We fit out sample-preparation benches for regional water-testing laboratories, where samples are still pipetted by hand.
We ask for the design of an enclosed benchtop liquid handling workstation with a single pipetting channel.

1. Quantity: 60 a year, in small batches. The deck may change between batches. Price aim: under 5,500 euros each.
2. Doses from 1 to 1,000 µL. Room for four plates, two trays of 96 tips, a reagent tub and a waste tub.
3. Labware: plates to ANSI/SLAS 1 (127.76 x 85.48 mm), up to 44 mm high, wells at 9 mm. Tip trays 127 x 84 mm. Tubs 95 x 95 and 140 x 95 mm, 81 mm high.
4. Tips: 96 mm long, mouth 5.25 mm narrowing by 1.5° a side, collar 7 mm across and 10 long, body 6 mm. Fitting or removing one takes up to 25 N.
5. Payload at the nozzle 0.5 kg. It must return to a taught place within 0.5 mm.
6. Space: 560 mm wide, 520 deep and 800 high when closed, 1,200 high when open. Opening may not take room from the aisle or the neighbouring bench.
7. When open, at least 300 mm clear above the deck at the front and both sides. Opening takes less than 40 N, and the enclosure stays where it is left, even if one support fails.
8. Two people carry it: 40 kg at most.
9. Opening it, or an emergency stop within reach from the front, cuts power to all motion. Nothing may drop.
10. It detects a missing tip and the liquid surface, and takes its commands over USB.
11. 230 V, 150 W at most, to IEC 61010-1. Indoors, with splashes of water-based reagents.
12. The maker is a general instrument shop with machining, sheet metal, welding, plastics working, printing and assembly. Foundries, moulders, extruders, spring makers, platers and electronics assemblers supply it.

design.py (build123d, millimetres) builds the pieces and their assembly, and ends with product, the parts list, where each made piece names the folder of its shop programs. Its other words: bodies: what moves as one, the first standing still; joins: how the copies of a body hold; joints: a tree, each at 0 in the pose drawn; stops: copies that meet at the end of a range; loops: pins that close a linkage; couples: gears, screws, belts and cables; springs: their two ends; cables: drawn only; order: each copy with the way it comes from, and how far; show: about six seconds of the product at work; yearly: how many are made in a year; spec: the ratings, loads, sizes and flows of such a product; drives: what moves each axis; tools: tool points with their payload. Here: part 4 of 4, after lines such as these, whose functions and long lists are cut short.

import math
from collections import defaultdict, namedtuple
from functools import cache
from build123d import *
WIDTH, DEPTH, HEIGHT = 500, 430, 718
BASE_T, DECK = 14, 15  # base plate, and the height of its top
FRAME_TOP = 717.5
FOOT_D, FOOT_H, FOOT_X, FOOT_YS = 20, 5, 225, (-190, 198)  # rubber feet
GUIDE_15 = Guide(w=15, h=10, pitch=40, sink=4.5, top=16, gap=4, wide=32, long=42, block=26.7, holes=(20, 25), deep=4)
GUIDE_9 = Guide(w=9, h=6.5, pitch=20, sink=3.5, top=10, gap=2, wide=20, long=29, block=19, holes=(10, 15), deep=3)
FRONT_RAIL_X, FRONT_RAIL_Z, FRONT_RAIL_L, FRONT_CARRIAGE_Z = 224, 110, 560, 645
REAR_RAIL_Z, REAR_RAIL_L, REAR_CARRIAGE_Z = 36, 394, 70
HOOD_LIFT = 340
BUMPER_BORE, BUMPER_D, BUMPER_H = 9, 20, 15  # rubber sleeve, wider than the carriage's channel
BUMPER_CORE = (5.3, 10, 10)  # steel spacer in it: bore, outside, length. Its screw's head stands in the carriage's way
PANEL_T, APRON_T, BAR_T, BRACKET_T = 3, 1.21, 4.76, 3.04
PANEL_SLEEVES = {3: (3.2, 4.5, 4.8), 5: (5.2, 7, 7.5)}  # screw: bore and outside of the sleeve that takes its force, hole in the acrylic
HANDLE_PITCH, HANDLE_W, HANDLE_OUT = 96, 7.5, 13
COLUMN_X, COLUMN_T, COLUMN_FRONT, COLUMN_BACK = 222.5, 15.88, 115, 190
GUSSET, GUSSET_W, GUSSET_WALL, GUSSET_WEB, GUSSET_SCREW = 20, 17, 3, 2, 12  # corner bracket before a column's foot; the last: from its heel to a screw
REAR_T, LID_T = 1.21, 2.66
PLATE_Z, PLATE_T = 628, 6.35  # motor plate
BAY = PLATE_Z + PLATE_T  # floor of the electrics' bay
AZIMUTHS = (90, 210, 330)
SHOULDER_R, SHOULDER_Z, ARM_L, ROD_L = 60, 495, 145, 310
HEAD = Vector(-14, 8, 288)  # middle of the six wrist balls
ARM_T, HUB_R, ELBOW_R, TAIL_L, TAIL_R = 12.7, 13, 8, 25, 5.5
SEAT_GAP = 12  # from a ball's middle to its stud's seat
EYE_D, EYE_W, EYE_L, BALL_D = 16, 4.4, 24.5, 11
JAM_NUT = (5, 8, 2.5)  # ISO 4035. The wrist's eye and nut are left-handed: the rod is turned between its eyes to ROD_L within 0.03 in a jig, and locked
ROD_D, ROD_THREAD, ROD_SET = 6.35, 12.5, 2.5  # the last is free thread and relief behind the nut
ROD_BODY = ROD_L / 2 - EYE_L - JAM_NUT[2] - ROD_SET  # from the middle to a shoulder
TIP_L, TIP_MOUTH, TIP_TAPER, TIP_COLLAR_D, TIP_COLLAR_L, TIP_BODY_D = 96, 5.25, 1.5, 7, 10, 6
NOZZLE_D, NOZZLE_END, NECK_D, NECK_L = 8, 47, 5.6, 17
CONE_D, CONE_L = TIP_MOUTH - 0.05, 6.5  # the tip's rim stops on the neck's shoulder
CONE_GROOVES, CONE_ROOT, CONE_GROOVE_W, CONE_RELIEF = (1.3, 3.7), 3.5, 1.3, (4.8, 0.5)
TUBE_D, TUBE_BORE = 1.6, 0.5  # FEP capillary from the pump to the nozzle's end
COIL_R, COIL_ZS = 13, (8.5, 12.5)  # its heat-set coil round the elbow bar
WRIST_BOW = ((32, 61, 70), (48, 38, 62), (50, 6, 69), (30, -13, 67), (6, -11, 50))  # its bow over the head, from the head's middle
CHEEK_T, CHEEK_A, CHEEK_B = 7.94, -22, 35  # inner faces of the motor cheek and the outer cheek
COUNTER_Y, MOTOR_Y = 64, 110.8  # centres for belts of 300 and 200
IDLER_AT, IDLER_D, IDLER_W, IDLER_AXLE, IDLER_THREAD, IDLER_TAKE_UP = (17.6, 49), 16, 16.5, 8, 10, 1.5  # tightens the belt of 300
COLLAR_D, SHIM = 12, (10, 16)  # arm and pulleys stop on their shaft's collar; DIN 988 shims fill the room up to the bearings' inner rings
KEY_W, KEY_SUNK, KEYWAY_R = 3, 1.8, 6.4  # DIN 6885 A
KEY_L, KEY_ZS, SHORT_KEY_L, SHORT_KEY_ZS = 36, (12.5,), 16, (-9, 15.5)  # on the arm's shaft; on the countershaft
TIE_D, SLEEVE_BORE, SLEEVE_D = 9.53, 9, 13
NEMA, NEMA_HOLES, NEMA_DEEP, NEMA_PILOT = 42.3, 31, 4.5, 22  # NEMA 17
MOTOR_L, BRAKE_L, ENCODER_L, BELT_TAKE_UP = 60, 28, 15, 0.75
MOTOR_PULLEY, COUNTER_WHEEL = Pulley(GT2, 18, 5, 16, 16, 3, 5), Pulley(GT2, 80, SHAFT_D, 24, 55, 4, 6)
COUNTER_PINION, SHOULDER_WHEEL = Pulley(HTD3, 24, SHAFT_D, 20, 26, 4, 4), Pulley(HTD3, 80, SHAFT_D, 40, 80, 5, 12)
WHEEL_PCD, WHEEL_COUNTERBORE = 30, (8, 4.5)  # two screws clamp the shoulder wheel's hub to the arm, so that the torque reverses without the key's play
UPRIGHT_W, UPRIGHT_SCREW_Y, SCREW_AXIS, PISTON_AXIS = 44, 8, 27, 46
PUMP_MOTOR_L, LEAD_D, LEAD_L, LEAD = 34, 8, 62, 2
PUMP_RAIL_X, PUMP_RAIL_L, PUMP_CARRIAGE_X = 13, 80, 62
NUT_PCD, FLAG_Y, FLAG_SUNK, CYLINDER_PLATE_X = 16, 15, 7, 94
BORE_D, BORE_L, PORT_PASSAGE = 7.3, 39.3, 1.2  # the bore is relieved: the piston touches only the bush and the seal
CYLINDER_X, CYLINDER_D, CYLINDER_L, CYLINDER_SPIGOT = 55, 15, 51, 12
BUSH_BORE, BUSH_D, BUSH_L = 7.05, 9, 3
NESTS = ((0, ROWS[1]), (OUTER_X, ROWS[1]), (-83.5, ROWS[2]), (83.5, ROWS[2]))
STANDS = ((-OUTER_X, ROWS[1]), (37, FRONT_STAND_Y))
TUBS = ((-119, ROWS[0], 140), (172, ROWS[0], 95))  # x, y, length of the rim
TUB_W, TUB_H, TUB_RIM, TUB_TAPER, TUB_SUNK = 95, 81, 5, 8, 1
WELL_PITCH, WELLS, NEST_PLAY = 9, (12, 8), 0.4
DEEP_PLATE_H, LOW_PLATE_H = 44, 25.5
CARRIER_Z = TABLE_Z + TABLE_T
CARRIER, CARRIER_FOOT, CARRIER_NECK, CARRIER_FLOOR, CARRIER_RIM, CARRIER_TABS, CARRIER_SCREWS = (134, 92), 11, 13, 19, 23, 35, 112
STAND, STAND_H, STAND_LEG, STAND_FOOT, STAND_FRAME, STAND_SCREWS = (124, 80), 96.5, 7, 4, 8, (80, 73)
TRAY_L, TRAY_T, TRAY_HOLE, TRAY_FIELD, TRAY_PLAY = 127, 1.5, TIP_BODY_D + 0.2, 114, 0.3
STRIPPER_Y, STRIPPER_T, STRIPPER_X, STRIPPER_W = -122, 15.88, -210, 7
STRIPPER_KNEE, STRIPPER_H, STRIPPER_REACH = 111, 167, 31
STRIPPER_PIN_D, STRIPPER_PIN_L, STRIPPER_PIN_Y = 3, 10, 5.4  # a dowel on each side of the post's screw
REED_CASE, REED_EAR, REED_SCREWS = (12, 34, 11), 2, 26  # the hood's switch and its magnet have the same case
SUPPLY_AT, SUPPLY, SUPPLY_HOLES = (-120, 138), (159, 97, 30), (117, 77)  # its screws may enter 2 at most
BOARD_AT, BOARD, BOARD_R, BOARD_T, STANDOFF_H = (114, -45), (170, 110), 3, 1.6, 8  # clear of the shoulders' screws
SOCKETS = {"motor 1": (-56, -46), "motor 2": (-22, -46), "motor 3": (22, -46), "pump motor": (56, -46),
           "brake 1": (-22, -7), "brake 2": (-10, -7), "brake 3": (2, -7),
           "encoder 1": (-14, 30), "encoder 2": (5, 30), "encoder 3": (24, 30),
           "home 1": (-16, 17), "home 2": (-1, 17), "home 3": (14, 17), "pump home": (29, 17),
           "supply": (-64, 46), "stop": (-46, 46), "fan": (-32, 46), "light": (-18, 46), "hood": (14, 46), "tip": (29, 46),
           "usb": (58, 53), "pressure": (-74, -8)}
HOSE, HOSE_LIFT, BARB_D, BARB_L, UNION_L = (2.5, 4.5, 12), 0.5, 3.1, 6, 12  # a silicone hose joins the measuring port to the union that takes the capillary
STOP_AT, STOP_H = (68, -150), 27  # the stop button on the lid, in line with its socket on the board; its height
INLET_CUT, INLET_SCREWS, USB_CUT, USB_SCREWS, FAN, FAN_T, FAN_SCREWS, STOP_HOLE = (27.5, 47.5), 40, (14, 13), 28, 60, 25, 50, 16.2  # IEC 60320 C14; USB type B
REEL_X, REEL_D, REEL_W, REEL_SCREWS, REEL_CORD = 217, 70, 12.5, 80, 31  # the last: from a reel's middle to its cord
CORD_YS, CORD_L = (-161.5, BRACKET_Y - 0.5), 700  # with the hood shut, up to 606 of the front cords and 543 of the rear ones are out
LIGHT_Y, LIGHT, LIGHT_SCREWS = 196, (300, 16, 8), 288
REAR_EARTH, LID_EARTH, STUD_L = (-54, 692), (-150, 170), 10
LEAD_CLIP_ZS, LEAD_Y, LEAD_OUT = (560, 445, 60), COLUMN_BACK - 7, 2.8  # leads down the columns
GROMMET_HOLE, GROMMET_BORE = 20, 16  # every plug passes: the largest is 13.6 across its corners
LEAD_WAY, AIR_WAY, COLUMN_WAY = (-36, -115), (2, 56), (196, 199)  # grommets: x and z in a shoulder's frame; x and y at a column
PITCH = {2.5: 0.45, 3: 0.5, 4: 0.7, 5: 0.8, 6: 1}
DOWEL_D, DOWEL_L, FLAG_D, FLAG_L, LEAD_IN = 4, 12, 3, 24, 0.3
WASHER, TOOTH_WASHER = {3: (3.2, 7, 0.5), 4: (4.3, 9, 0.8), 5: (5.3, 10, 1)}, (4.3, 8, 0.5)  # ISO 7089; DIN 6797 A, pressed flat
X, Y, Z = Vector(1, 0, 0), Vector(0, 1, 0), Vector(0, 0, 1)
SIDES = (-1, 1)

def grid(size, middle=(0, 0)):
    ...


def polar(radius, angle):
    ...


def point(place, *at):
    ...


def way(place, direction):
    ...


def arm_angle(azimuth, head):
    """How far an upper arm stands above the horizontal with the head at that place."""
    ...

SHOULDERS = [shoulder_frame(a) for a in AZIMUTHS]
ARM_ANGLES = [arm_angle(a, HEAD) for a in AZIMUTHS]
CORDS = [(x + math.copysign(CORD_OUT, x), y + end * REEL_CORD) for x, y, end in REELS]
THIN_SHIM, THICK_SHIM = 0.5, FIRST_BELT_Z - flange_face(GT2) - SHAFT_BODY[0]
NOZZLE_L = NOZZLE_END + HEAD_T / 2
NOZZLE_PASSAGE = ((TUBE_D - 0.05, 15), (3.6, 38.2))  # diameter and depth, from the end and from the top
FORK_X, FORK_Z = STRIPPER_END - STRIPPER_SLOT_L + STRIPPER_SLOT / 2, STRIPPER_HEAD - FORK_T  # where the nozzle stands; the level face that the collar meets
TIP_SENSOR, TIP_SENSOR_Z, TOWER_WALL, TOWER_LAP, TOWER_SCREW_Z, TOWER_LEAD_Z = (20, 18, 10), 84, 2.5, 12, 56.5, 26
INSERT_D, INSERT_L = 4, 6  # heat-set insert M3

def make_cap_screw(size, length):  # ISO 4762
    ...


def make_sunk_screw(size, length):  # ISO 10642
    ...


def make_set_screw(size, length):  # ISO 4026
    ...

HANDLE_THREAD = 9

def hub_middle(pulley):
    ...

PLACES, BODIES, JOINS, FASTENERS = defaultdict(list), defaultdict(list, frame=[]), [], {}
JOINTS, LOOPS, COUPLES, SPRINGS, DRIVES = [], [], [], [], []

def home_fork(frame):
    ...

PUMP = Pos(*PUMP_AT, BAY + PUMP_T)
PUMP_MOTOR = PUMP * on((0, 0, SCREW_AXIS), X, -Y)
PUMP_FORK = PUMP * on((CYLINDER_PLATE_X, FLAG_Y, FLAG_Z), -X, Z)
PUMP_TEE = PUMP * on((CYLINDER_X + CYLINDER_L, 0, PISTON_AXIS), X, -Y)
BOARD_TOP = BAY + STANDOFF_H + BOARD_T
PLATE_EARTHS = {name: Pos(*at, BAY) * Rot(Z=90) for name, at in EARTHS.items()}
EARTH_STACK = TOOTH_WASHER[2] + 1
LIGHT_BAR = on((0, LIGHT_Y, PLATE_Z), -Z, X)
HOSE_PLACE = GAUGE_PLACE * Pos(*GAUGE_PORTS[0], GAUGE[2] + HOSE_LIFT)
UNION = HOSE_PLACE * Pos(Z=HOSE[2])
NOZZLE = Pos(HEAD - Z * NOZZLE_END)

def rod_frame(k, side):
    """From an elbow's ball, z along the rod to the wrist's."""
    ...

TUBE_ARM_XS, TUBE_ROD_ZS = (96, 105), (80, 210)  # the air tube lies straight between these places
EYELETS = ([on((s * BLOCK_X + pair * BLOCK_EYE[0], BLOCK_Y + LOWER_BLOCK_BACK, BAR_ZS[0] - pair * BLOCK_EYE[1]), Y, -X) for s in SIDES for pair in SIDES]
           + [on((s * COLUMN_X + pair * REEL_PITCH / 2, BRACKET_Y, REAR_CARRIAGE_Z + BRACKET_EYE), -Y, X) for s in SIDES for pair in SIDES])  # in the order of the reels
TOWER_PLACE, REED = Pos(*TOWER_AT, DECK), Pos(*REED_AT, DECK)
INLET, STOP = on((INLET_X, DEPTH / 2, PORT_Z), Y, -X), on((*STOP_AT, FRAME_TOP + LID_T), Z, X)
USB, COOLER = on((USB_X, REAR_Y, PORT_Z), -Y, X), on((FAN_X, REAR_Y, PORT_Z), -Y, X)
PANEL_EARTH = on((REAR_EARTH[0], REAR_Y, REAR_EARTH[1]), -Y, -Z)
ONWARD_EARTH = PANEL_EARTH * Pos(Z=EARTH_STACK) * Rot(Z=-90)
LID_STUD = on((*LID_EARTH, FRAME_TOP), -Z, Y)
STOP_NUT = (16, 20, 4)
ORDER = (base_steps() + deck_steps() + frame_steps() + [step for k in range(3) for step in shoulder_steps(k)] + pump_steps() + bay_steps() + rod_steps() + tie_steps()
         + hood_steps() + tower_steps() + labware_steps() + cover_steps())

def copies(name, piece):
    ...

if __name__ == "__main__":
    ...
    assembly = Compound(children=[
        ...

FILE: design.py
        *copies("Cap screw M3x20", make_cap_screw(3, 20)),  # Cap screw M3x20
        *copies("Cap screw M4x8", make_cap_screw(4, 8)),  # Cap screw M4x8
        *copies("Cap screw M4x16", make_cap_screw(4, 16)),  # Cap screw M4x16
        *copies("Cap screw M4x18", make_cap_screw(4, 18)),  # Cap screw M4x18
        *copies("Cap screw M4x25", make_cap_screw(4, 25)),  # Cap screw M4x25
        *copies("Cap screw M4x30", make_cap_screw(4, 30)),  # Cap screw M4x30
        *copies("Cap screw M5x16", make_cap_screw(5, 16)),  # Cap screw M5x16
        *copies("Cap screw M5x20", make_cap_screw(5, 20)),  # Cap screw M5x20
        *copies("Cap screw M5x25", make_cap_screw(5, 25)),  # Cap screw M5x25
        *copies("Cap screw M6x20", make_cap_screw(6, 20)),  # Cap screw M6x20
        *copies("Countersunk screw M3x8", make_sunk_screw(3, 8)),  # Countersunk screw M3x8
        *copies("Countersunk screw M3x10", make_sunk_screw(3, 10)),  # Countersunk screw M3x10
        *copies("Countersunk screw M3x12", make_sunk_screw(3, 12)),  # Countersunk screw M3x12
        *copies("Countersunk screw M3x16", make_sunk_screw(3, 16)),  # Countersunk screw M3x16
        *copies("Countersunk screw M3x25", make_sunk_screw(3, 25)),  # Countersunk screw M3x25
        *copies("Countersunk screw M4x10", make_sunk_screw(4, 10)),  # Countersunk screw M4x10
        *copies("Countersunk screw M4x16", make_sunk_screw(4, 16)),  # Countersunk screw M4x16
        *copies("Countersunk screw M4x20", make_sunk_screw(4, 20)),  # Countersunk screw M4x20
        *copies("Set screw M3x5", make_set_screw(3, 5)),  # Set screw M3x5
        *copies("Set screw M3x6", make_set_screw(3, 6)),  # Set screw M3x6
        *copies("Set screw M4x4", make_set_screw(4, 4)),  # Set screw M4x4
        *copies("Set screw M4x6", make_set_screw(4, 6)),  # Set screw M4x6
        *copies("Set screw M5x12", make_set_screw(5, 12)),  # Set screw M5x12
    ])


# ================================================================ cables
def lead(d, finish, *corners):
    """A fixed cable: straight runs between its corners, each rounded to four diameters."""
    corners = [Vector(c) for c in corners]
    runs = [(b - a).normalized() for a, b in zip(corners, corners[1:])]
    points = [["frame", corners[0], runs[0]]]
    for corner, before, after in zip(corners[1:], runs, runs[1:]):
        cut = 4 * d * math.tan(math.radians(before.get_angle(after)) / 2)
        points += [["frame", corner - before * cut, before], ["frame", corner + after * cut, after]]
    return {"d": d, "finish": finish, "through": points + [["frame", corners[-1], runs[-1]]]}


def twin(finishes, *corners):
    """Two wires of 1.5 side by side, the first one out and the second one back."""
    return [lead(1.5, f"{colour} plastic", *[Vector(c) + Vector(0.6, 0.5, 0.3) * s for c in corners]) for s, colour in zip(SIDES, finishes)]


def level(at, z):
    return Vector(*tuple(at)[:2], z)


def from_socket(name, lane, across=0):
    """Up from a socket of the board to a height in the bay."""
    at = Vector(BOARD_AT) + Vector(SOCKETS[name]) + X * across
    return level(at, BOARD_TOP), level(at, BAY + lane)


def to_socket(name, lane, across=0):
    return from_socket(name, lane, across)[::-1]


def to_terminal(number, reach):
    """Level into a terminal of the supply: 1 live, 2 neutral, 3 earth, 4 and 5 minus, 6 and 7 plus."""
    at = Vector(SUPPLY_AT) + Vector(SUPPLY[0] / 2 - 7.5, -12 + 9.5 * (4 - number), BAY + SUPPLY[2] - 11.7)
    return at + X * reach, at


def shoulder_leads(k):
    n, frame, (x, z) = k + 1, SHOULDERS[k], LEAD_WAY
    back = CHEEK_A - CHEEK_T - MOTOR_L

    def down(name, lane, dx, dz):
        start = from_socket(f"{name} {n}", lane)
        return *start, level(point(frame, x + dx, 0, z + dz), start[1].Z)

    def to_motor(d, finish, name, lane, dx, dz, low, socket):
        return lead(d, finish, *down(name, lane, dx, dz), point(frame, x + dx, low, z + dz), point(frame, 0, low, socket), point(frame, 0, MOTOR_Y - NEMA / 2 - 4, socket))

    fork = home_fork(frame)
    return [to_motor(4, "black rubber", "motor", 32 + 5 * k, 2, 3.5, 64, back + 4.5), to_motor(3, "black rubber", "brake", 48 + 4 * k, 3.5, -1.5, 70, back - BRAKE_L / 2),
            to_motor(3, "grey plastic", "encoder", 61 + 4 * k, -1, -4, 64, back - BRAKE_L - ENCODER_L / 2),
            lead(2.5, "grey plastic", *down("home", 73 + 2.5 * k, -3.5, 1), point(frame, x - 3.5, 34, z + 1), point(frame, -10, 34, CHEEK_A + 1.5), point(fork, 0, -3.5, 1.5))]


def elbow_coil(arm, rod):
    """From the arm over the elbow bar, once round it and on to the rod: the coil opens to a radius of 17 as the elbow stretches."""
    heading = way(arm.inverse() * rod, Z)
    wrap = 360 - math.degrees(math.atan2(heading.Y, heading.X))
    places = [(turn, arm * Pos(ARM_L, 0, COIL_ZS[0] + (COIL_ZS[1] - COIL_ZS[0]) * turn / wrap) * Rot(Z=-turn)) for turn in [*range(0, 361, 60), 420, wrap]]
    return [["arm 1" if turn < wrap else "rod 1a", point(place, 0, COIL_R, 0), way(place, X)] for turn, place in places]


def wrist_bow(start, end):
    """A free bow from the rod's lower tie to the nozzle's fitting, with a radius of 22 or more wherever the head works."""
    points = [start, *[HEAD + Vector(at) for at in WRIST_BOW], end]
    return [["head", at, ((at - before).normalized() + (after - at).normalized()).normalized()] for before, at, after in zip(points, points[1:], points[2:])]


def air_tube():
    """It is tied with 235 across the elbow and 180 across the wrist, where its fixed places part by 118 and 139 at most."""
    frame = SHOULDERS[0]
    arm, rod, mouth = frame * Rot(Z=ARM_ANGLES[0]), rod_frame(0, 1), point(PUMP_TEE, 0, 0, 24)
    hole = point(frame, AIR_WAY[0], 30, AIR_WAY[1])
    on_rod, fitting = [point(rod, -ROD_D / 2 - TUBE_D / 2 - 0.3, 0, z) for z in TUBE_ROD_ZS], point(NOZZLE, 0, 0, NOZZLE_L + 14)
    tube = lead(TUBE_D, "clear", mouth - X * 15, mouth + X * 22, level(hole, mouth.Z), hole)
    tube["through"] += [["arm 1", point(arm, 22, -28, AIR_WAY[1]), way(arm, X)], ["arm 1", point(arm, 58, -18, 42), way(arm, Vector(1, 0.4, -0.8).normalized())],
                        *[["arm 1", point(arm, x, 0, ARM_T / 2 + TUBE_D / 2 + 0.3), way(arm, X)] for x in TUBE_ARM_XS], *elbow_coil(arm, rod),
                        *[["rod 1a", at, way(rod, Z)] for at in on_rod], *wrist_bow(on_rod[1], fitting),
                        ["head", fitting, -Z], ["head", point(NOZZLE, 0, 0, NOZZLE_PASSAGE[0][1] + 1), -Z]]
    return tube


def supply_leads():
    rings = {name: point(place, 0, 10, EARTH_STACK + 1.3) for name, place in {**PLATE_EARTHS, "on the panel": PANEL_EARTH, "on the lid": LID_STUD}.items()}
    pin, panel, onward, lid = point(INLET, 0, -11.5, -30), rings["on the panel"], point(ONWARD_EARTH, 0, 10, 2.3), rings["on the lid"]
    earths = {"on the panel": (pin, pin - Y * 14, panel + Vector(16, -40, 0), panel + X * 16), "supply": (*to_terminal(3, 22)[::-1], rings["supply"] - X * 18),
              "rear panel": (onward, onward - Z * 22, rings["rear panel"] + Vector(-36, 40, 4), rings["rear panel"] + Vector(-36, 0, 4)),
              "lid": (lid, lid + X * 100, rings["lid"] + Vector(-24, -40, 30), rings["lid"] - X * 24)}  # long enough to stand the lid up on its rear edge
    leads = [lead(2.5, "green plastic", *corners, rings[name]) for name, corners in earths.items()]
    for number, x, colour in ((1, 4, "brown"), (2, -4, "blue")):
        tab, run = point(INLET, x, 14, -30), to_terminal(number, 24)
        leads.append(lead(2.5, f"{colour} plastic", tab, (tab.X, run[0].Y, tab.Z), *run))
    return leads + [lead(2.5, f"{colour} plastic", *to_terminal(number, 30)[::-1], *to_socket("supply", 38, x)) for number, x, colour in ((5, 2, "black"), (6, -2, "red"))]


def bay_leads():
    fan, usb, union = point(COOLER, 0, -29, FAN_T - 0.5), point(USB, 0, 0, 30), point(UNION, 0, 0, 2)
    motor, fork, branch = point(PUMP_MOTOR, 0, -NEMA / 2 - 4, 4.5 - PUMP_MOTOR_L), point(PUMP_FORK, 0, 3.5, 1.5), point(PUMP_TEE, 4, 0, 12)
    port = from_socket("usb", 0)[0] + Z * 2.2
    tabs = [(point(STOP, 4.4 * contact, 6.5 * s, -33), Vector(1.5 * contact, 1.5 * s), 42.5 + 1.5 * s) for contact in SIDES for s in SIDES]  # two wires for each contact
    return [*[lead(1.5, "yellow plastic", tab, level(tab, BAY + lane), *[at + pin for at in to_socket("stop", lane)]) for tab, pin, lane in tabs],
            *twin(("red", "black"), fan, fan - Y * 25, *to_socket("fan", 34)),
            lead(4, "black rubber", usb, usb - Y * 35, port + Y * 40, port), lead(4, "black rubber", motor, motor + Z * 17, *to_socket("pump motor", 75)),
            lead(2.5, "grey plastic", fork, fork + Y * 25, level(fork + Y * 25, BAY + 70), *to_socket("pump home", 70)),
            lead(TUBE_D, "clear", branch, branch - Y * 35, level(union, branch.Z), union)]


def deck_leads():
    (x, y), face = COLUMN_WAY, COLUMN_X - COLUMN_T / 2 - LEAD_OUT
    lamp, reed, tower = point(LIGHT_BAR, LIGHT[0] / 2 - 12, -5, 5), point(REED, 4, REED_SCREWS / 2 - 3.5, 6), point(TOWER_PLACE, 3, 0, TOWER_LEAD_Z - 7)

    def down_column(s, foot):
        return (s * (x + 2), y, PLATE_Z - 20), (s * face, LEAD_Y, PLATE_Z - 55), (s * face, LEAD_Y, foot)

    return [*twin(("white", "white"), *from_socket("light", 52), (x - 2, 150, BAY + 52), (x - 2, y, BAY + 52), (x - 2, y, lamp.Z - 19), lamp + Vector(32, 0, -19), lamp + X * 20, lamp),
            *twin(("yellow", "grey"), *from_socket("hood", 56), (x + 2, 150, BAY + 56), (x + 2, y, BAY + 56), *down_column(1, reed.Z), reed),  # two cores for each contact
            lead(2.5, "white plastic", *from_socket("tip", 60), (-x - 2, y, BAY + 60), *down_column(-1, DECK + 2), (-face, 140, DECK + 2), (-200, 104, DECK + 7),
                 tower + Y * 21, tower, level(tower, DECK + TIP_SENSOR_Z))]


HOOD_CORDS = [{"d": 1, "finish": "steel", "through": [["frame", Vector(x, y, BAY + 10), -Z],
                                                      ["frame", Vector(x, y, PLATE_Z), -Z], ["hood", point(eyelet, 0, 11, 0.5), -Z]]}
              for (x, y), eyelet in zip(CORDS, EYELETS)]


# ================================================================ the product
ALLOY, SHEET, STAINLESS = "aluminium 6061-T6", "aluminium 5052-H32", "stainless steel 303"
GREY, PALE, WHITE, BLUE = "#bdb7af paint", "#dedad4 paint", "#e4e8ec paint", "#1238b8 plastic"


def made(material, finish, *names, **more):
    return {name: {"folder": name.lower().replace(" ", "_"), "material": material, "finish": finish, **more} for name in names}


def bought(what, material, finish, grams, **more):
    return {"bought": what, "material": material, "finish": finish, "grams": grams, **more}


def tapped(size, points, z, depth, male=False, pitch=None):
    return [{"male": male, "d": size, "pitch": pitch or PITCH[size], "from": [x, y, z], "to": [x, y, z + depth]} for x, y in points]


def stud(size, z, depth, pitch=None):
    return tapped(size, [(0, 0)], z, depth, True, pitch)


def left_hand(threads):
    return [{**thread, "hand": "left"} for thread in threads]


def guide_unit(name, guide, length, grams):
    what = f"profile rail and carriage miniature {guide.w}, standard, {length} long"
    return {f"{name} rail": bought(what, "steel", "steel", grams[0]),
            f"{name} carriage": bought(what, "steel", "steel", grams[1], threads=tapped(3, grid(guide.holes), guide.top, -guide.deep))}


def pulley_unit(pulley, grams, option=""):
    tooth, z = pulley.tooth, hub_middle(pulley)
    return bought(f"timing pulley round-tooth {tooth.pitch} mm, {pulley.teeth} teeth, for belt {tooth.belt}, bore {pulley.bore}{option}", "aluminium", "aluminium", grams,
                  threads=[{"male": False, "d": pulley.screw, "pitch": PITCH[pulley.screw], "from": [pulley.hub / 2, 0, z], "to": [pulley.bore / 2, 0, z]}])


MOTOR = f"stepper motor NEMA 17 x {MOTOR_L} with magnetic encoder (A, B and index, 4096 counts) and spring-applied brake 0.3 N m 24 V 4 W, 0.72 N m, 2 A, shaft 5 with a flat 21 long"
IDLER = f"smooth belt idler {IDLER_D} x {IDLER_W} on two ball bearings, axle tapped M5"
LEAD_MOTOR = f"lead screw stepper motor 17 x {PUMP_MOTOR_L}, Tr8 x {LEAD}, {LEAD_L} long, 1.3 A"
ROD_END, LEFT_ROD_END = "wide-angle rod end M5 with ball stud M4", "wide-angle rod end M5, left-hand, with ball stud M4"
REEL = f"spring reel {REEL_D} x {REEL_W} with steel cord {CORD_L / 1000:g} m, tension set to 10 N, friction brake 3.5 N"
COOLING_FAN, STOP_BUTTON = "axial fan 60 x 60 x 25, 24 V 2 W, 38 m3/h", "latching emergency stop switch M16, 2 NC, 24 V 3 A, front sealed to IP65"
MOTOR_THREADS = tapped(3, grid((NEMA_HOLES, NEMA_HOLES)), 0, -NEMA_DEEP)

PIECES = {
    **made(ALLOY, PALE, "Base plate"), **made(SHEET, GREY, "Lid"), **made(SHEET, WHITE, "Rear panel", "Apron"),
    **made(ALLOY, "aluminium", "Column", "Side beam", "Front beam", "Rear bar", "Motor plate", "Front bar", "Side bar", "Mirrored side bar", "Front post", "Rear post",
           "Upper side bar", "Mirrored upper side bar", "Lower block", "Upper block", "Motor cheek", "Outer cheek", "Tie", "Upper arm", "Elbow bar", "Head plate", "Nozzle hub", "Pump bed", "Pump upright",
           "Cylinder plate", "Pump slider", "Cylinder", "Nest tile", "Nest table", "Stripper post", "Stripper head"),
    **made("aluminium 7075-T6", "aluminium", "Rod", threads=stud(5, -ROD_BODY - 1.5, 1.5 - ROD_THREAD) + left_hand(stud(5, ROD_BODY + 1.5, ROD_THREAD - 1.5))),
    **made(SHEET, "aluminium", "Left bracket", "Right bracket"),
    **made(STAINLESS, "stainless steel", "Drive shaft", "Countershaft", "Nozzle", "Piston"), **made("stainless steel 304", "stainless steel", "Nest clip"),
    **made("spring steel", "steel", "Balance spring 1", "Balance spring 2", "Balance spring 3"),
    **made("acrylic", "clear", "Front panel", "Side panel", "Nest riser"),
    **made("PETG", BLUE, "Plate carrier"), **made("PA12", "white plastic", "Tip stand", "Sensor tower", "Sensor cap"), **made("FR4", "green plastic", "Control board"),
    **FASTENERS, "Nut M3": {"bought": "ISO4032 M3"}, "Nut M4": {"bought": "ISO4032 M4"}, "Jam nut": {"bought": "ISO4035 M5"}, "Insert": {"bought": f"INSERT M3x{INSERT_L}"},
    "Left-hand jam nut": bought("thin hexagon nut DIN 439 M5, left-hand", "steel", "zinc steel", 0.7, threads=left_hand(tapped(5, [(0, 0)], 0, JAM_NUT[2]))),
    **{f"Washer M{size}": {"bought": f"ISO7089 M{size}"} for size in WASHER},
    "Lid earth stud": {"bought": f"STUD M4x{STUD_L}", "finish": GREY}, "Panel earth stud": {"bought": f"STUD M4x{STUD_L}", "finish": WHITE},
    "Toothed washer": bought("toothed lock washer DIN 6797 A M4", "spring steel", "zinc steel", 0.15),
    "Wave washer": bought("wave spring washer for bearing 608, 21.6 x 17.8 x 0.3, 30 N", "spring steel", "steel", 0.3, flexible=True),
    "Idler axle": bought(IDLER, "steel", "steel", 9, threads=tapped(5, [(0, 0)], 0, IDLER_THREAD)), "Idler roller": bought(IDLER, "steel", "steel", 14),
    **{name: bought("cable tie 2.5 x 100, nylon, 80 N", "PA6", "white plastic", 0.3, flexible=True) for name in ("Arm tie", "Rod tie")},
    "Cable clip": bought("self-adhesive cable clip 12 x 12, nylon", "PA6", "white plastic", 0.3),
    "Dowel": {"bought": f"ISO2338 {DOWEL_D}x{DOWEL_L}"}, "Flag pin": {"bought": f"ISO2338 {FLAG_D}x{FLAG_L}"}, "Foot": {"bought": f"FOOT {FOOT_D}x{FOOT_H}"},
    "Stripper dowel": {"bought": f"ISO2338 {STRIPPER_PIN_D}x{STRIPPER_PIN_L}"},
    "Corner bracket": bought(f"die-cast corner bracket {GUSSET} x {GUSSET} x {GUSSET_W} with two webs, for M4", "die-cast aluminium", "black paint", 6),
    "Bearing outer ring": {"bought": "BEARING 608"}, "Bearing inner ring": {"bought": "BEARING 608"},
    "Piston seal": {"bought": "ORING 7x1.5", "material": "rubber FKM"}, "Tip seal": {"bought": f"ORING {CONE_ROOT}x1", "material": "rubber FKM"},
    "Guide bush": bought(f"polymer plain bush 7 x {BUSH_D} x {BUSH_L}", "acetal (POM)", "white plastic", 0.1),
    **{name: bought(f"parallel key DIN 6885 A {KEY_W} x {KEY_W} x {length}", "steel", "steel", grams) for name, length, grams in (("Key", KEY_L, 2.5), ("Short key", SHORT_KEY_L, 1.1))},
    **{name: bought(f"shim ring DIN 988 {SHIM[0]} x {SHIM[1]} x {thick:g}", "steel", "steel", grams) for name, thick, grams in (("Thin shim", THIN_SHIM, 0.5), ("Thick shim", THICK_SHIM, 1.4))},
    "Spacer M5": bought("aluminium spacer 5.3 x 10 x 1.2", "aluminium", "aluminium", 0.2), "Spacer M3": bought("aluminium spacer 3.2 x 7 x 1.2", "aluminium", "aluminium", 0.1),

    **{f"Panel sleeve M{size}": bought(f"stainless spacer sleeve {bore} x {outside} x {PANEL_T}", "stainless steel 304", "stainless steel", grams)
       for (size, (bore, outside, _)), grams in zip(PANEL_SLEEVES.items(), (0.2, 0.4))},
    "Bumper": bought(f"rubber sleeve {BUMPER_BORE} x {BUMPER_D} x {BUMPER_H}, 70 Shore A", "rubber", "black rubber", 4.5),
    "Bumper core": bought("steel spacer {} x {} x {}".format(*BUMPER_CORE), "steel", "zinc steel", 4.4),
    "Stop sleeve": bought(f"rubber sleeve {SLEEVE_BORE} x {SLEEVE_D} x {ARM_T}", "rubber", "black rubber", 1),
    "Grommet": bought(f"rubber grommet for a {GROMMET_HOLE} mm hole, bore {GROMMET_BORE}, {PLATE_T} mm panel", "rubber", "black rubber", 1),
    **guide_unit("Rear", GUIDE_15, REAR_RAIL_L, (400, 55)), **guide_unit("Front", GUIDE_15, FRONT_RAIL_L, (560, 55)), **guide_unit("Pump", GUIDE_9, PUMP_RAIL_L, (30, 16)),
    "Handle": bought(f"square bow handle, holes {HANDLE_PITCH} apart", "aluminium", "black paint", 12, threads=tapped(3, [(s * HANDLE_PITCH / 2, 0) for s in SIDES], 0, HANDLE_THREAD)),
    "Spring reel": bought(REEL, "steel", "black plastic", 150), "Cord eyelet": bought(REEL, "steel", "steel", 0.5),
    "Motor caps": bought(MOTOR, "die-cast aluminium", "aluminium", 54, threads=MOTOR_THREADS), "Motor stator": bought(MOTOR, "laminated steel", "black paint", 430),
    "Motor brake": bought(MOTOR, "steel", "black paint", 160),
    "Motor encoder": bought(MOTOR, "PA6", "black plastic", 25), "Motor shaft": bought(MOTOR, "steel", "steel", 4.5),
    "Motor pulley": pulley_unit(MOTOR_PULLEY, 7), "Counter wheel": pulley_unit(COUNTER_WHEEL, 72),
    "Counter pinion": pulley_unit(COUNTER_PINION, 21), "Shoulder wheel": pulley_unit(SHOULDER_WHEEL, 238, f", hub {SHOULDER_WHEEL.hub}, two counterbored side holes for M4 {WHEEL_PCD} apart"),
    "Motor belt": bought("timing belt round-tooth 2 mm, 10 wide, endless, 200 long, 100 teeth", "rubber", "black rubber", 2.5, flexible=True),
    "Shoulder belt": bought("timing belt round-tooth 3 mm, 15 wide, endless, 300 long, 100 teeth", "rubber", "black rubber", 11, flexible=True),
    "Spring post": bought("spring anchor M3 with groove and head", "steel", "steel", 1.6, threads=stud(3, 0, -6)),
    "Fork sensor": bought("slotted optical switch 5 V, gap 5, with leads", "PC", "black plastic", 1.5),
    "Rod end eye": bought(ROD_END, "steel", "steel", 8, threads=tapped(5, [(0, 0)], EYE_L, -10)),
    "Rod end ball": bought(ROD_END, "steel", "steel", 7, threads=stud(4, -SEAT_GAP, -8)),
    "Left-hand rod end eye": bought(LEFT_ROD_END, "steel", "steel", 8, threads=left_hand(tapped(5, [(0, 0)], EYE_L, -10))),
    "Left-hand rod end ball": bought(LEFT_ROD_END, "steel", "steel", 7, threads=stud(4, -SEAT_GAP, -8)),
    "Pump motor caps": bought(LEAD_MOTOR, "die-cast aluminium", "aluminium", 54, threads=MOTOR_THREADS), "Pump motor stator": bought(LEAD_MOTOR, "laminated steel", "black paint", 160),
    "Lead screw": bought(LEAD_MOTOR, "stainless steel 304", "steel", 24, threads=stud(LEAD_D, 3, LEAD_L - 3, LEAD)),
    "Lead nut": bought(LEAD_MOTOR, "brass", "brass", 14, threads=tapped(3, [polar(NUT_PCD / 2, 90 * k) for k in range(4)], 0, -3.5) + tapped(LEAD_D, [(0, 0)], -5, 15, pitch=LEAD)),
    "Air fitting": bought("compression fitting M5 with gasket, bored through, tube 1.6", "brass", "chrome", 3, threads=stud(5, 0, -4)),
    "Air tee": bought("compression run tee M5 with gasket, tube 1.6", "brass", "chrome", 7, threads=stud(5, 0, -4)),
    "Pressure sensor": bought("differential pressure sensor XGZP6897D, 3.3 V, I2C, -100 to 100 kPa, ports 3.13", "PPS-GF40", "black plastic", 0.6),
    "Sensor hose": bought(f"silicone hose {HOSE[0]} x {HOSE[1]}, {HOSE[2]} long", "silicone", "white plastic", 0.2),
    "Reducing union": bought(f"reducing union, barb for hose {HOSE[0]} to compression nut for tube {TUBE_D}", "PP", "white plastic", 0.5),
    "Power supply": bought("enclosed power supply 230 V to 24 V 150 W, 6.5 A, 159 x 97 x 30", "aluminium", "aluminium", 480, threads=tapped(3, grid(SUPPLY_HOLES), 0, 2)),
    "Standoff": bought(f"hexagon standoff M3 x {STANDOFF_H}, male and female", "brass", "brass", 1.7, threads=stud(3, 0, -6) + tapped(3, [(0, 0)], STANDOFF_H, -6)),
    "Earth terminal": bought("ring terminal M4 for 1.5 mm2", "copper", "tin", 0.6),
    "Mains inlet": bought("IEC appliance inlet with switch and fuse T2A, C14, 250 V 10 A, screwed", "PA6", "black plastic", 24),
    "USB socket": bought("panel socket USB type B with lead, 5 V", "PVC", "black plastic", 14, threads=tapped(3, [(s * USB_SCREWS / 2, 0) for s in SIDES], 0, 8)),
    "Fan frame": bought(COOLING_FAN, "PBT-GF30", "black plastic", 35), "Fan rotor": bought(COOLING_FAN, "PBT-GF30", "black plastic", 25),
    "Stop body": bought(STOP_BUTTON, "PA6", "black plastic", 4, threads=stud(16, -0.5, -9, 1)), "Stop head": bought(STOP_BUTTON, "PA6", "red plastic", 6),
    "Stop nut": bought(STOP_BUTTON, "PA6", "grey plastic", 1, threads=tapped(16, [(0, 0)], 0, STOP_NUT[2], pitch=1)), "Stop contacts": bought(STOP_BUTTON, "PA6", "grey plastic", 7),
    "Light bar": bought("LED light bar 24 V 4 W, 300 long", "aluminium", "white plastic", 45),
    "Reed switch": bought("coded reed safety switch 24 V 0.4 A, two contacts normally open, sure to close at 5 mm and to open at 15 mm, screwed", "ABS", "black plastic", 4),
    "Hood magnet": bought(f"coded magnet for the reed switch, cased {REED_CASE[1]} x {REED_CASE[0]} x {REED_CASE[2]}, screwed", "ABS", "white plastic", 6),
    "Tip sensor": bought("triangulating optical sensor 5 V with background suppression, cut-off 55, open collector, with leads", "ABS", "black plastic", 4),
    "Deep-well plate": bought("deep-well plate, 96 square wells of 2.2 ml, ANSI/SLAS", "PP", "#1b2026 plastic", 95, prop=True),
    "Well plate": bought("storage plate, 96 square wells of 1.2 ml, ANSI/SLAS", "PP", "#1b2026 plastic", 60, prop=True),
    "Tip tray": bought("tray for 96 automation tips of 1000 uL", "PP", "#4a62e8 plastic", 16, prop=True),
    "Waste tub": bought("tub 140 x 95 x 81, natural PP", "PP", "#eeece8 plastic", 50, prop=True), "Reagent tub": bought("tub 95 x 95 x 81, natural PP", "PP", "#eeece8 plastic", 38, prop=True),
}


# Heights of the nozzle's end with a tip of 1000 uL on it. The controller checks for the tip 45 before the tower's sensor; the nearest labware is 62 away.
TIP_OUT = TIP_L - CONE_L
TRAVEL_Z = CARRIER_Z + CARRIER_FLOOR + DEEP_PLATE_H + TIP_OUT + 10
PICK_Z = DECK + STAND_H + TRAY_T + TIP_COLLAR_L - CONE_L
TUB_Z, WELL_Z = DECK - TUB_SUNK + TIP_OUT + 4, CARRIER_Z + CARRIER_FLOOR + TIP_OUT + 6
STRIP_X, STRIP_Z = STRIPPER_X + FORK_X, DECK + STRIPPER_H + FORK_Z - CONE_L - 1.5


def reach(x, y, z, seconds):
    """Brings the nozzle's end to a place."""
    head = Vector(x, y, z + NOZZLE_END)
    return {"move": {f"shoulder {k + 1}": round(arm_angle(a, head) - ARM_ANGLES[k], 2) for k, a in enumerate(AZIMUTHS)}, "seconds": seconds}


def dip(at, depth, seconds, *work):
    return [reach(*at, TRAVEL_Z, 0.5), reach(*at, depth, seconds), *work, reach(*at, TRAVEL_Z, seconds)]


def strip():
    """Into the fork from the side, then up until the tip drops."""
    return [reach(STRIP_X + 20, STRIPPER_Y, TRAVEL_Z, 0.5), *[reach(STRIP_X + x, STRIPPER_Y, STRIP_Z + z, 0.12) for x, z in ((20, 0), (10, 0), (0, 0), (0, 9), (0, 18))]]


def well(at, column, row):
    return at[0] + WELL_PITCH * (column - (WELLS[0] + 1) / 2), at[1] + WELL_PITCH * (row - (WELLS[1] + 1) / 2)


product = {
    "name": "Single-channel pipetting workstation",
    "yearly": 60,
    "pieces": PIECES,
    "bodies": BODIES,
    "joins": JOINS,
    "joints": JOINTS,
    "stops": [{"joint": "hood", "at": 0, "between": ["Front bar-1", "Base plate-1"]}, {"joint": "hood", "at": HOOD_LIFT, "between": ["Rear carriage-1", "Bumper-1"]}],
    "loops": LOOPS,
    "couples": COUPLES,
    "springs": SPRINGS,
    "drives": DRIVES,
    "tools": [{"on": "Nozzle-1", "at": NOZZLE.position, "payload_kg": 0.5}],
    # Mains, 230 V 2 A: inlet with fuse and switch, live and neutral to the supply, earth to the rear panel's stud, on to the motor plate, and from there to supply and lid.
    # The faces where the frame's pieces meet are masked from anodising and powder: they carry the earth on to side beams, front beam, columns, rear bar and base.
    # 24 V 6.5 A: supply to the board's socket "supply" and its 5 A fuse. It feeds the fan ("fan", 0.1 A), the light bar ("light", 0.2 A) and the relays.
    # 24 V drives, 4 A: behind two force-guided relays in series. Each coil runs through a contact of its own in the stop button ("stop") and in the hood's
    #   switch ("hood"), so that lifting the hood from the front cuts the drives as the button does. The controller reads button, hood and rail, and enables the
    #   drivers anew only after the relays' break contacts have shown that both dropped. A transistor raises the rail 13 ms after the contacts close, with 3 A at most.
    #   Four DRV8825 modules, sold with heat sinks for 2.2 A peak, feed the three shoulder motors ("motor 1" to "motor 3", 2 A peak) and the pump motor
    #   ("pump motor", 1.8 A peak). A transistor opens the three brakes from the same rail ("brake 1" to "brake 3", 0.17 A each); they close when it is cut.
    # 5 V 1 A: converter on the board. It feeds the controller, the tip sensor ("tip") and the four forks ("home 1" to "home 3", "pump home").
    # 3.3 V 0.1 A: regulator on the board. It feeds the encoders ("encoder 1" to "encoder 3": A, B and index), the pressure sensor and the input expander.
    # Plugs: Micro-Fit for stop and hood (4 ways); XH for motors (4) and brakes (2); PH for encoders (5), forks and tip sensor (3), fan and light (2).
    # The computer's USB lead runs from the rear socket to the controller.
    # Two capillaries leave the pump's tee, for the nozzle and for the union on the pressure sensor's hose. With the cylinder they hold 0.55 mL of dead air.
    "cables": supply_leads() + bay_leads() + [c for k in range(3) for c in shoulder_leads(k)] + deck_leads() + [air_tube()] + HOOD_CORDS,
    "order": ORDER,
    "show": [{"move": {"hood": HOOD_LIFT}, "seconds": 0.7}, {"move": {"hood": 0}, "seconds": 0.7},
             *dip(well(STANDS[1], 3, 4), PICK_Z, 0.35), *dip(TUBS[1][:2], TUB_Z, 0.35, {"move": {"piston": -26}, "seconds": 0.5}),
             *dip(well(NESTS[2], 6, 4), WELL_Z, 0.2, {"move": {"piston": 0}, "seconds": 0.5}), *strip(), reach(*tuple(NOZZLE.position), 0.6)],
    "spec": {"grams": 36500,
             "size": [WIDTH, None, FRAME_TOP + LID_T + STOP_H], "volts": 230, "watts": 150,
             "flows": [{"of": "air", "bar": 0.5, "bore": TUBE_BORE, "in": point(PUMP, CYLINDER_X + BORE_L + 1, 0, PISTON_AXIS), "out": point(PUMP_TEE, 0, 0, 22)},
                       {"of": "air", "bar": 0.5, "bore": TUBE_BORE, "in": point(NOZZLE, 0, 0, NOZZLE_L + 10), "out": point(NOZZLE, 0, 0, 1)},
                       {"of": "air", "bar": 0.5, "bore": TUBE_BORE, "in": point(UNION, 0, 0, UNION_L - 2), "out": point(HOSE_PLACE, 0, 0, 1)}],
             "loads": [{"on": "Nozzle-1", "newtons": 25, "way": Z, "at": NOZZLE.position},
                       {"on": "Stripper head-1", "newtons": 25, "way": Z, "at": [STRIP_X, STRIPPER_Y + TIP_COLLAR_D / 2, DECK + STRIPPER_H + FORK_Z]},
                       {"on": "Tip stand-1", "newtons": 25, "way": -Z, "at": [*STANDS[0], DECK + STAND_H]}]},
}
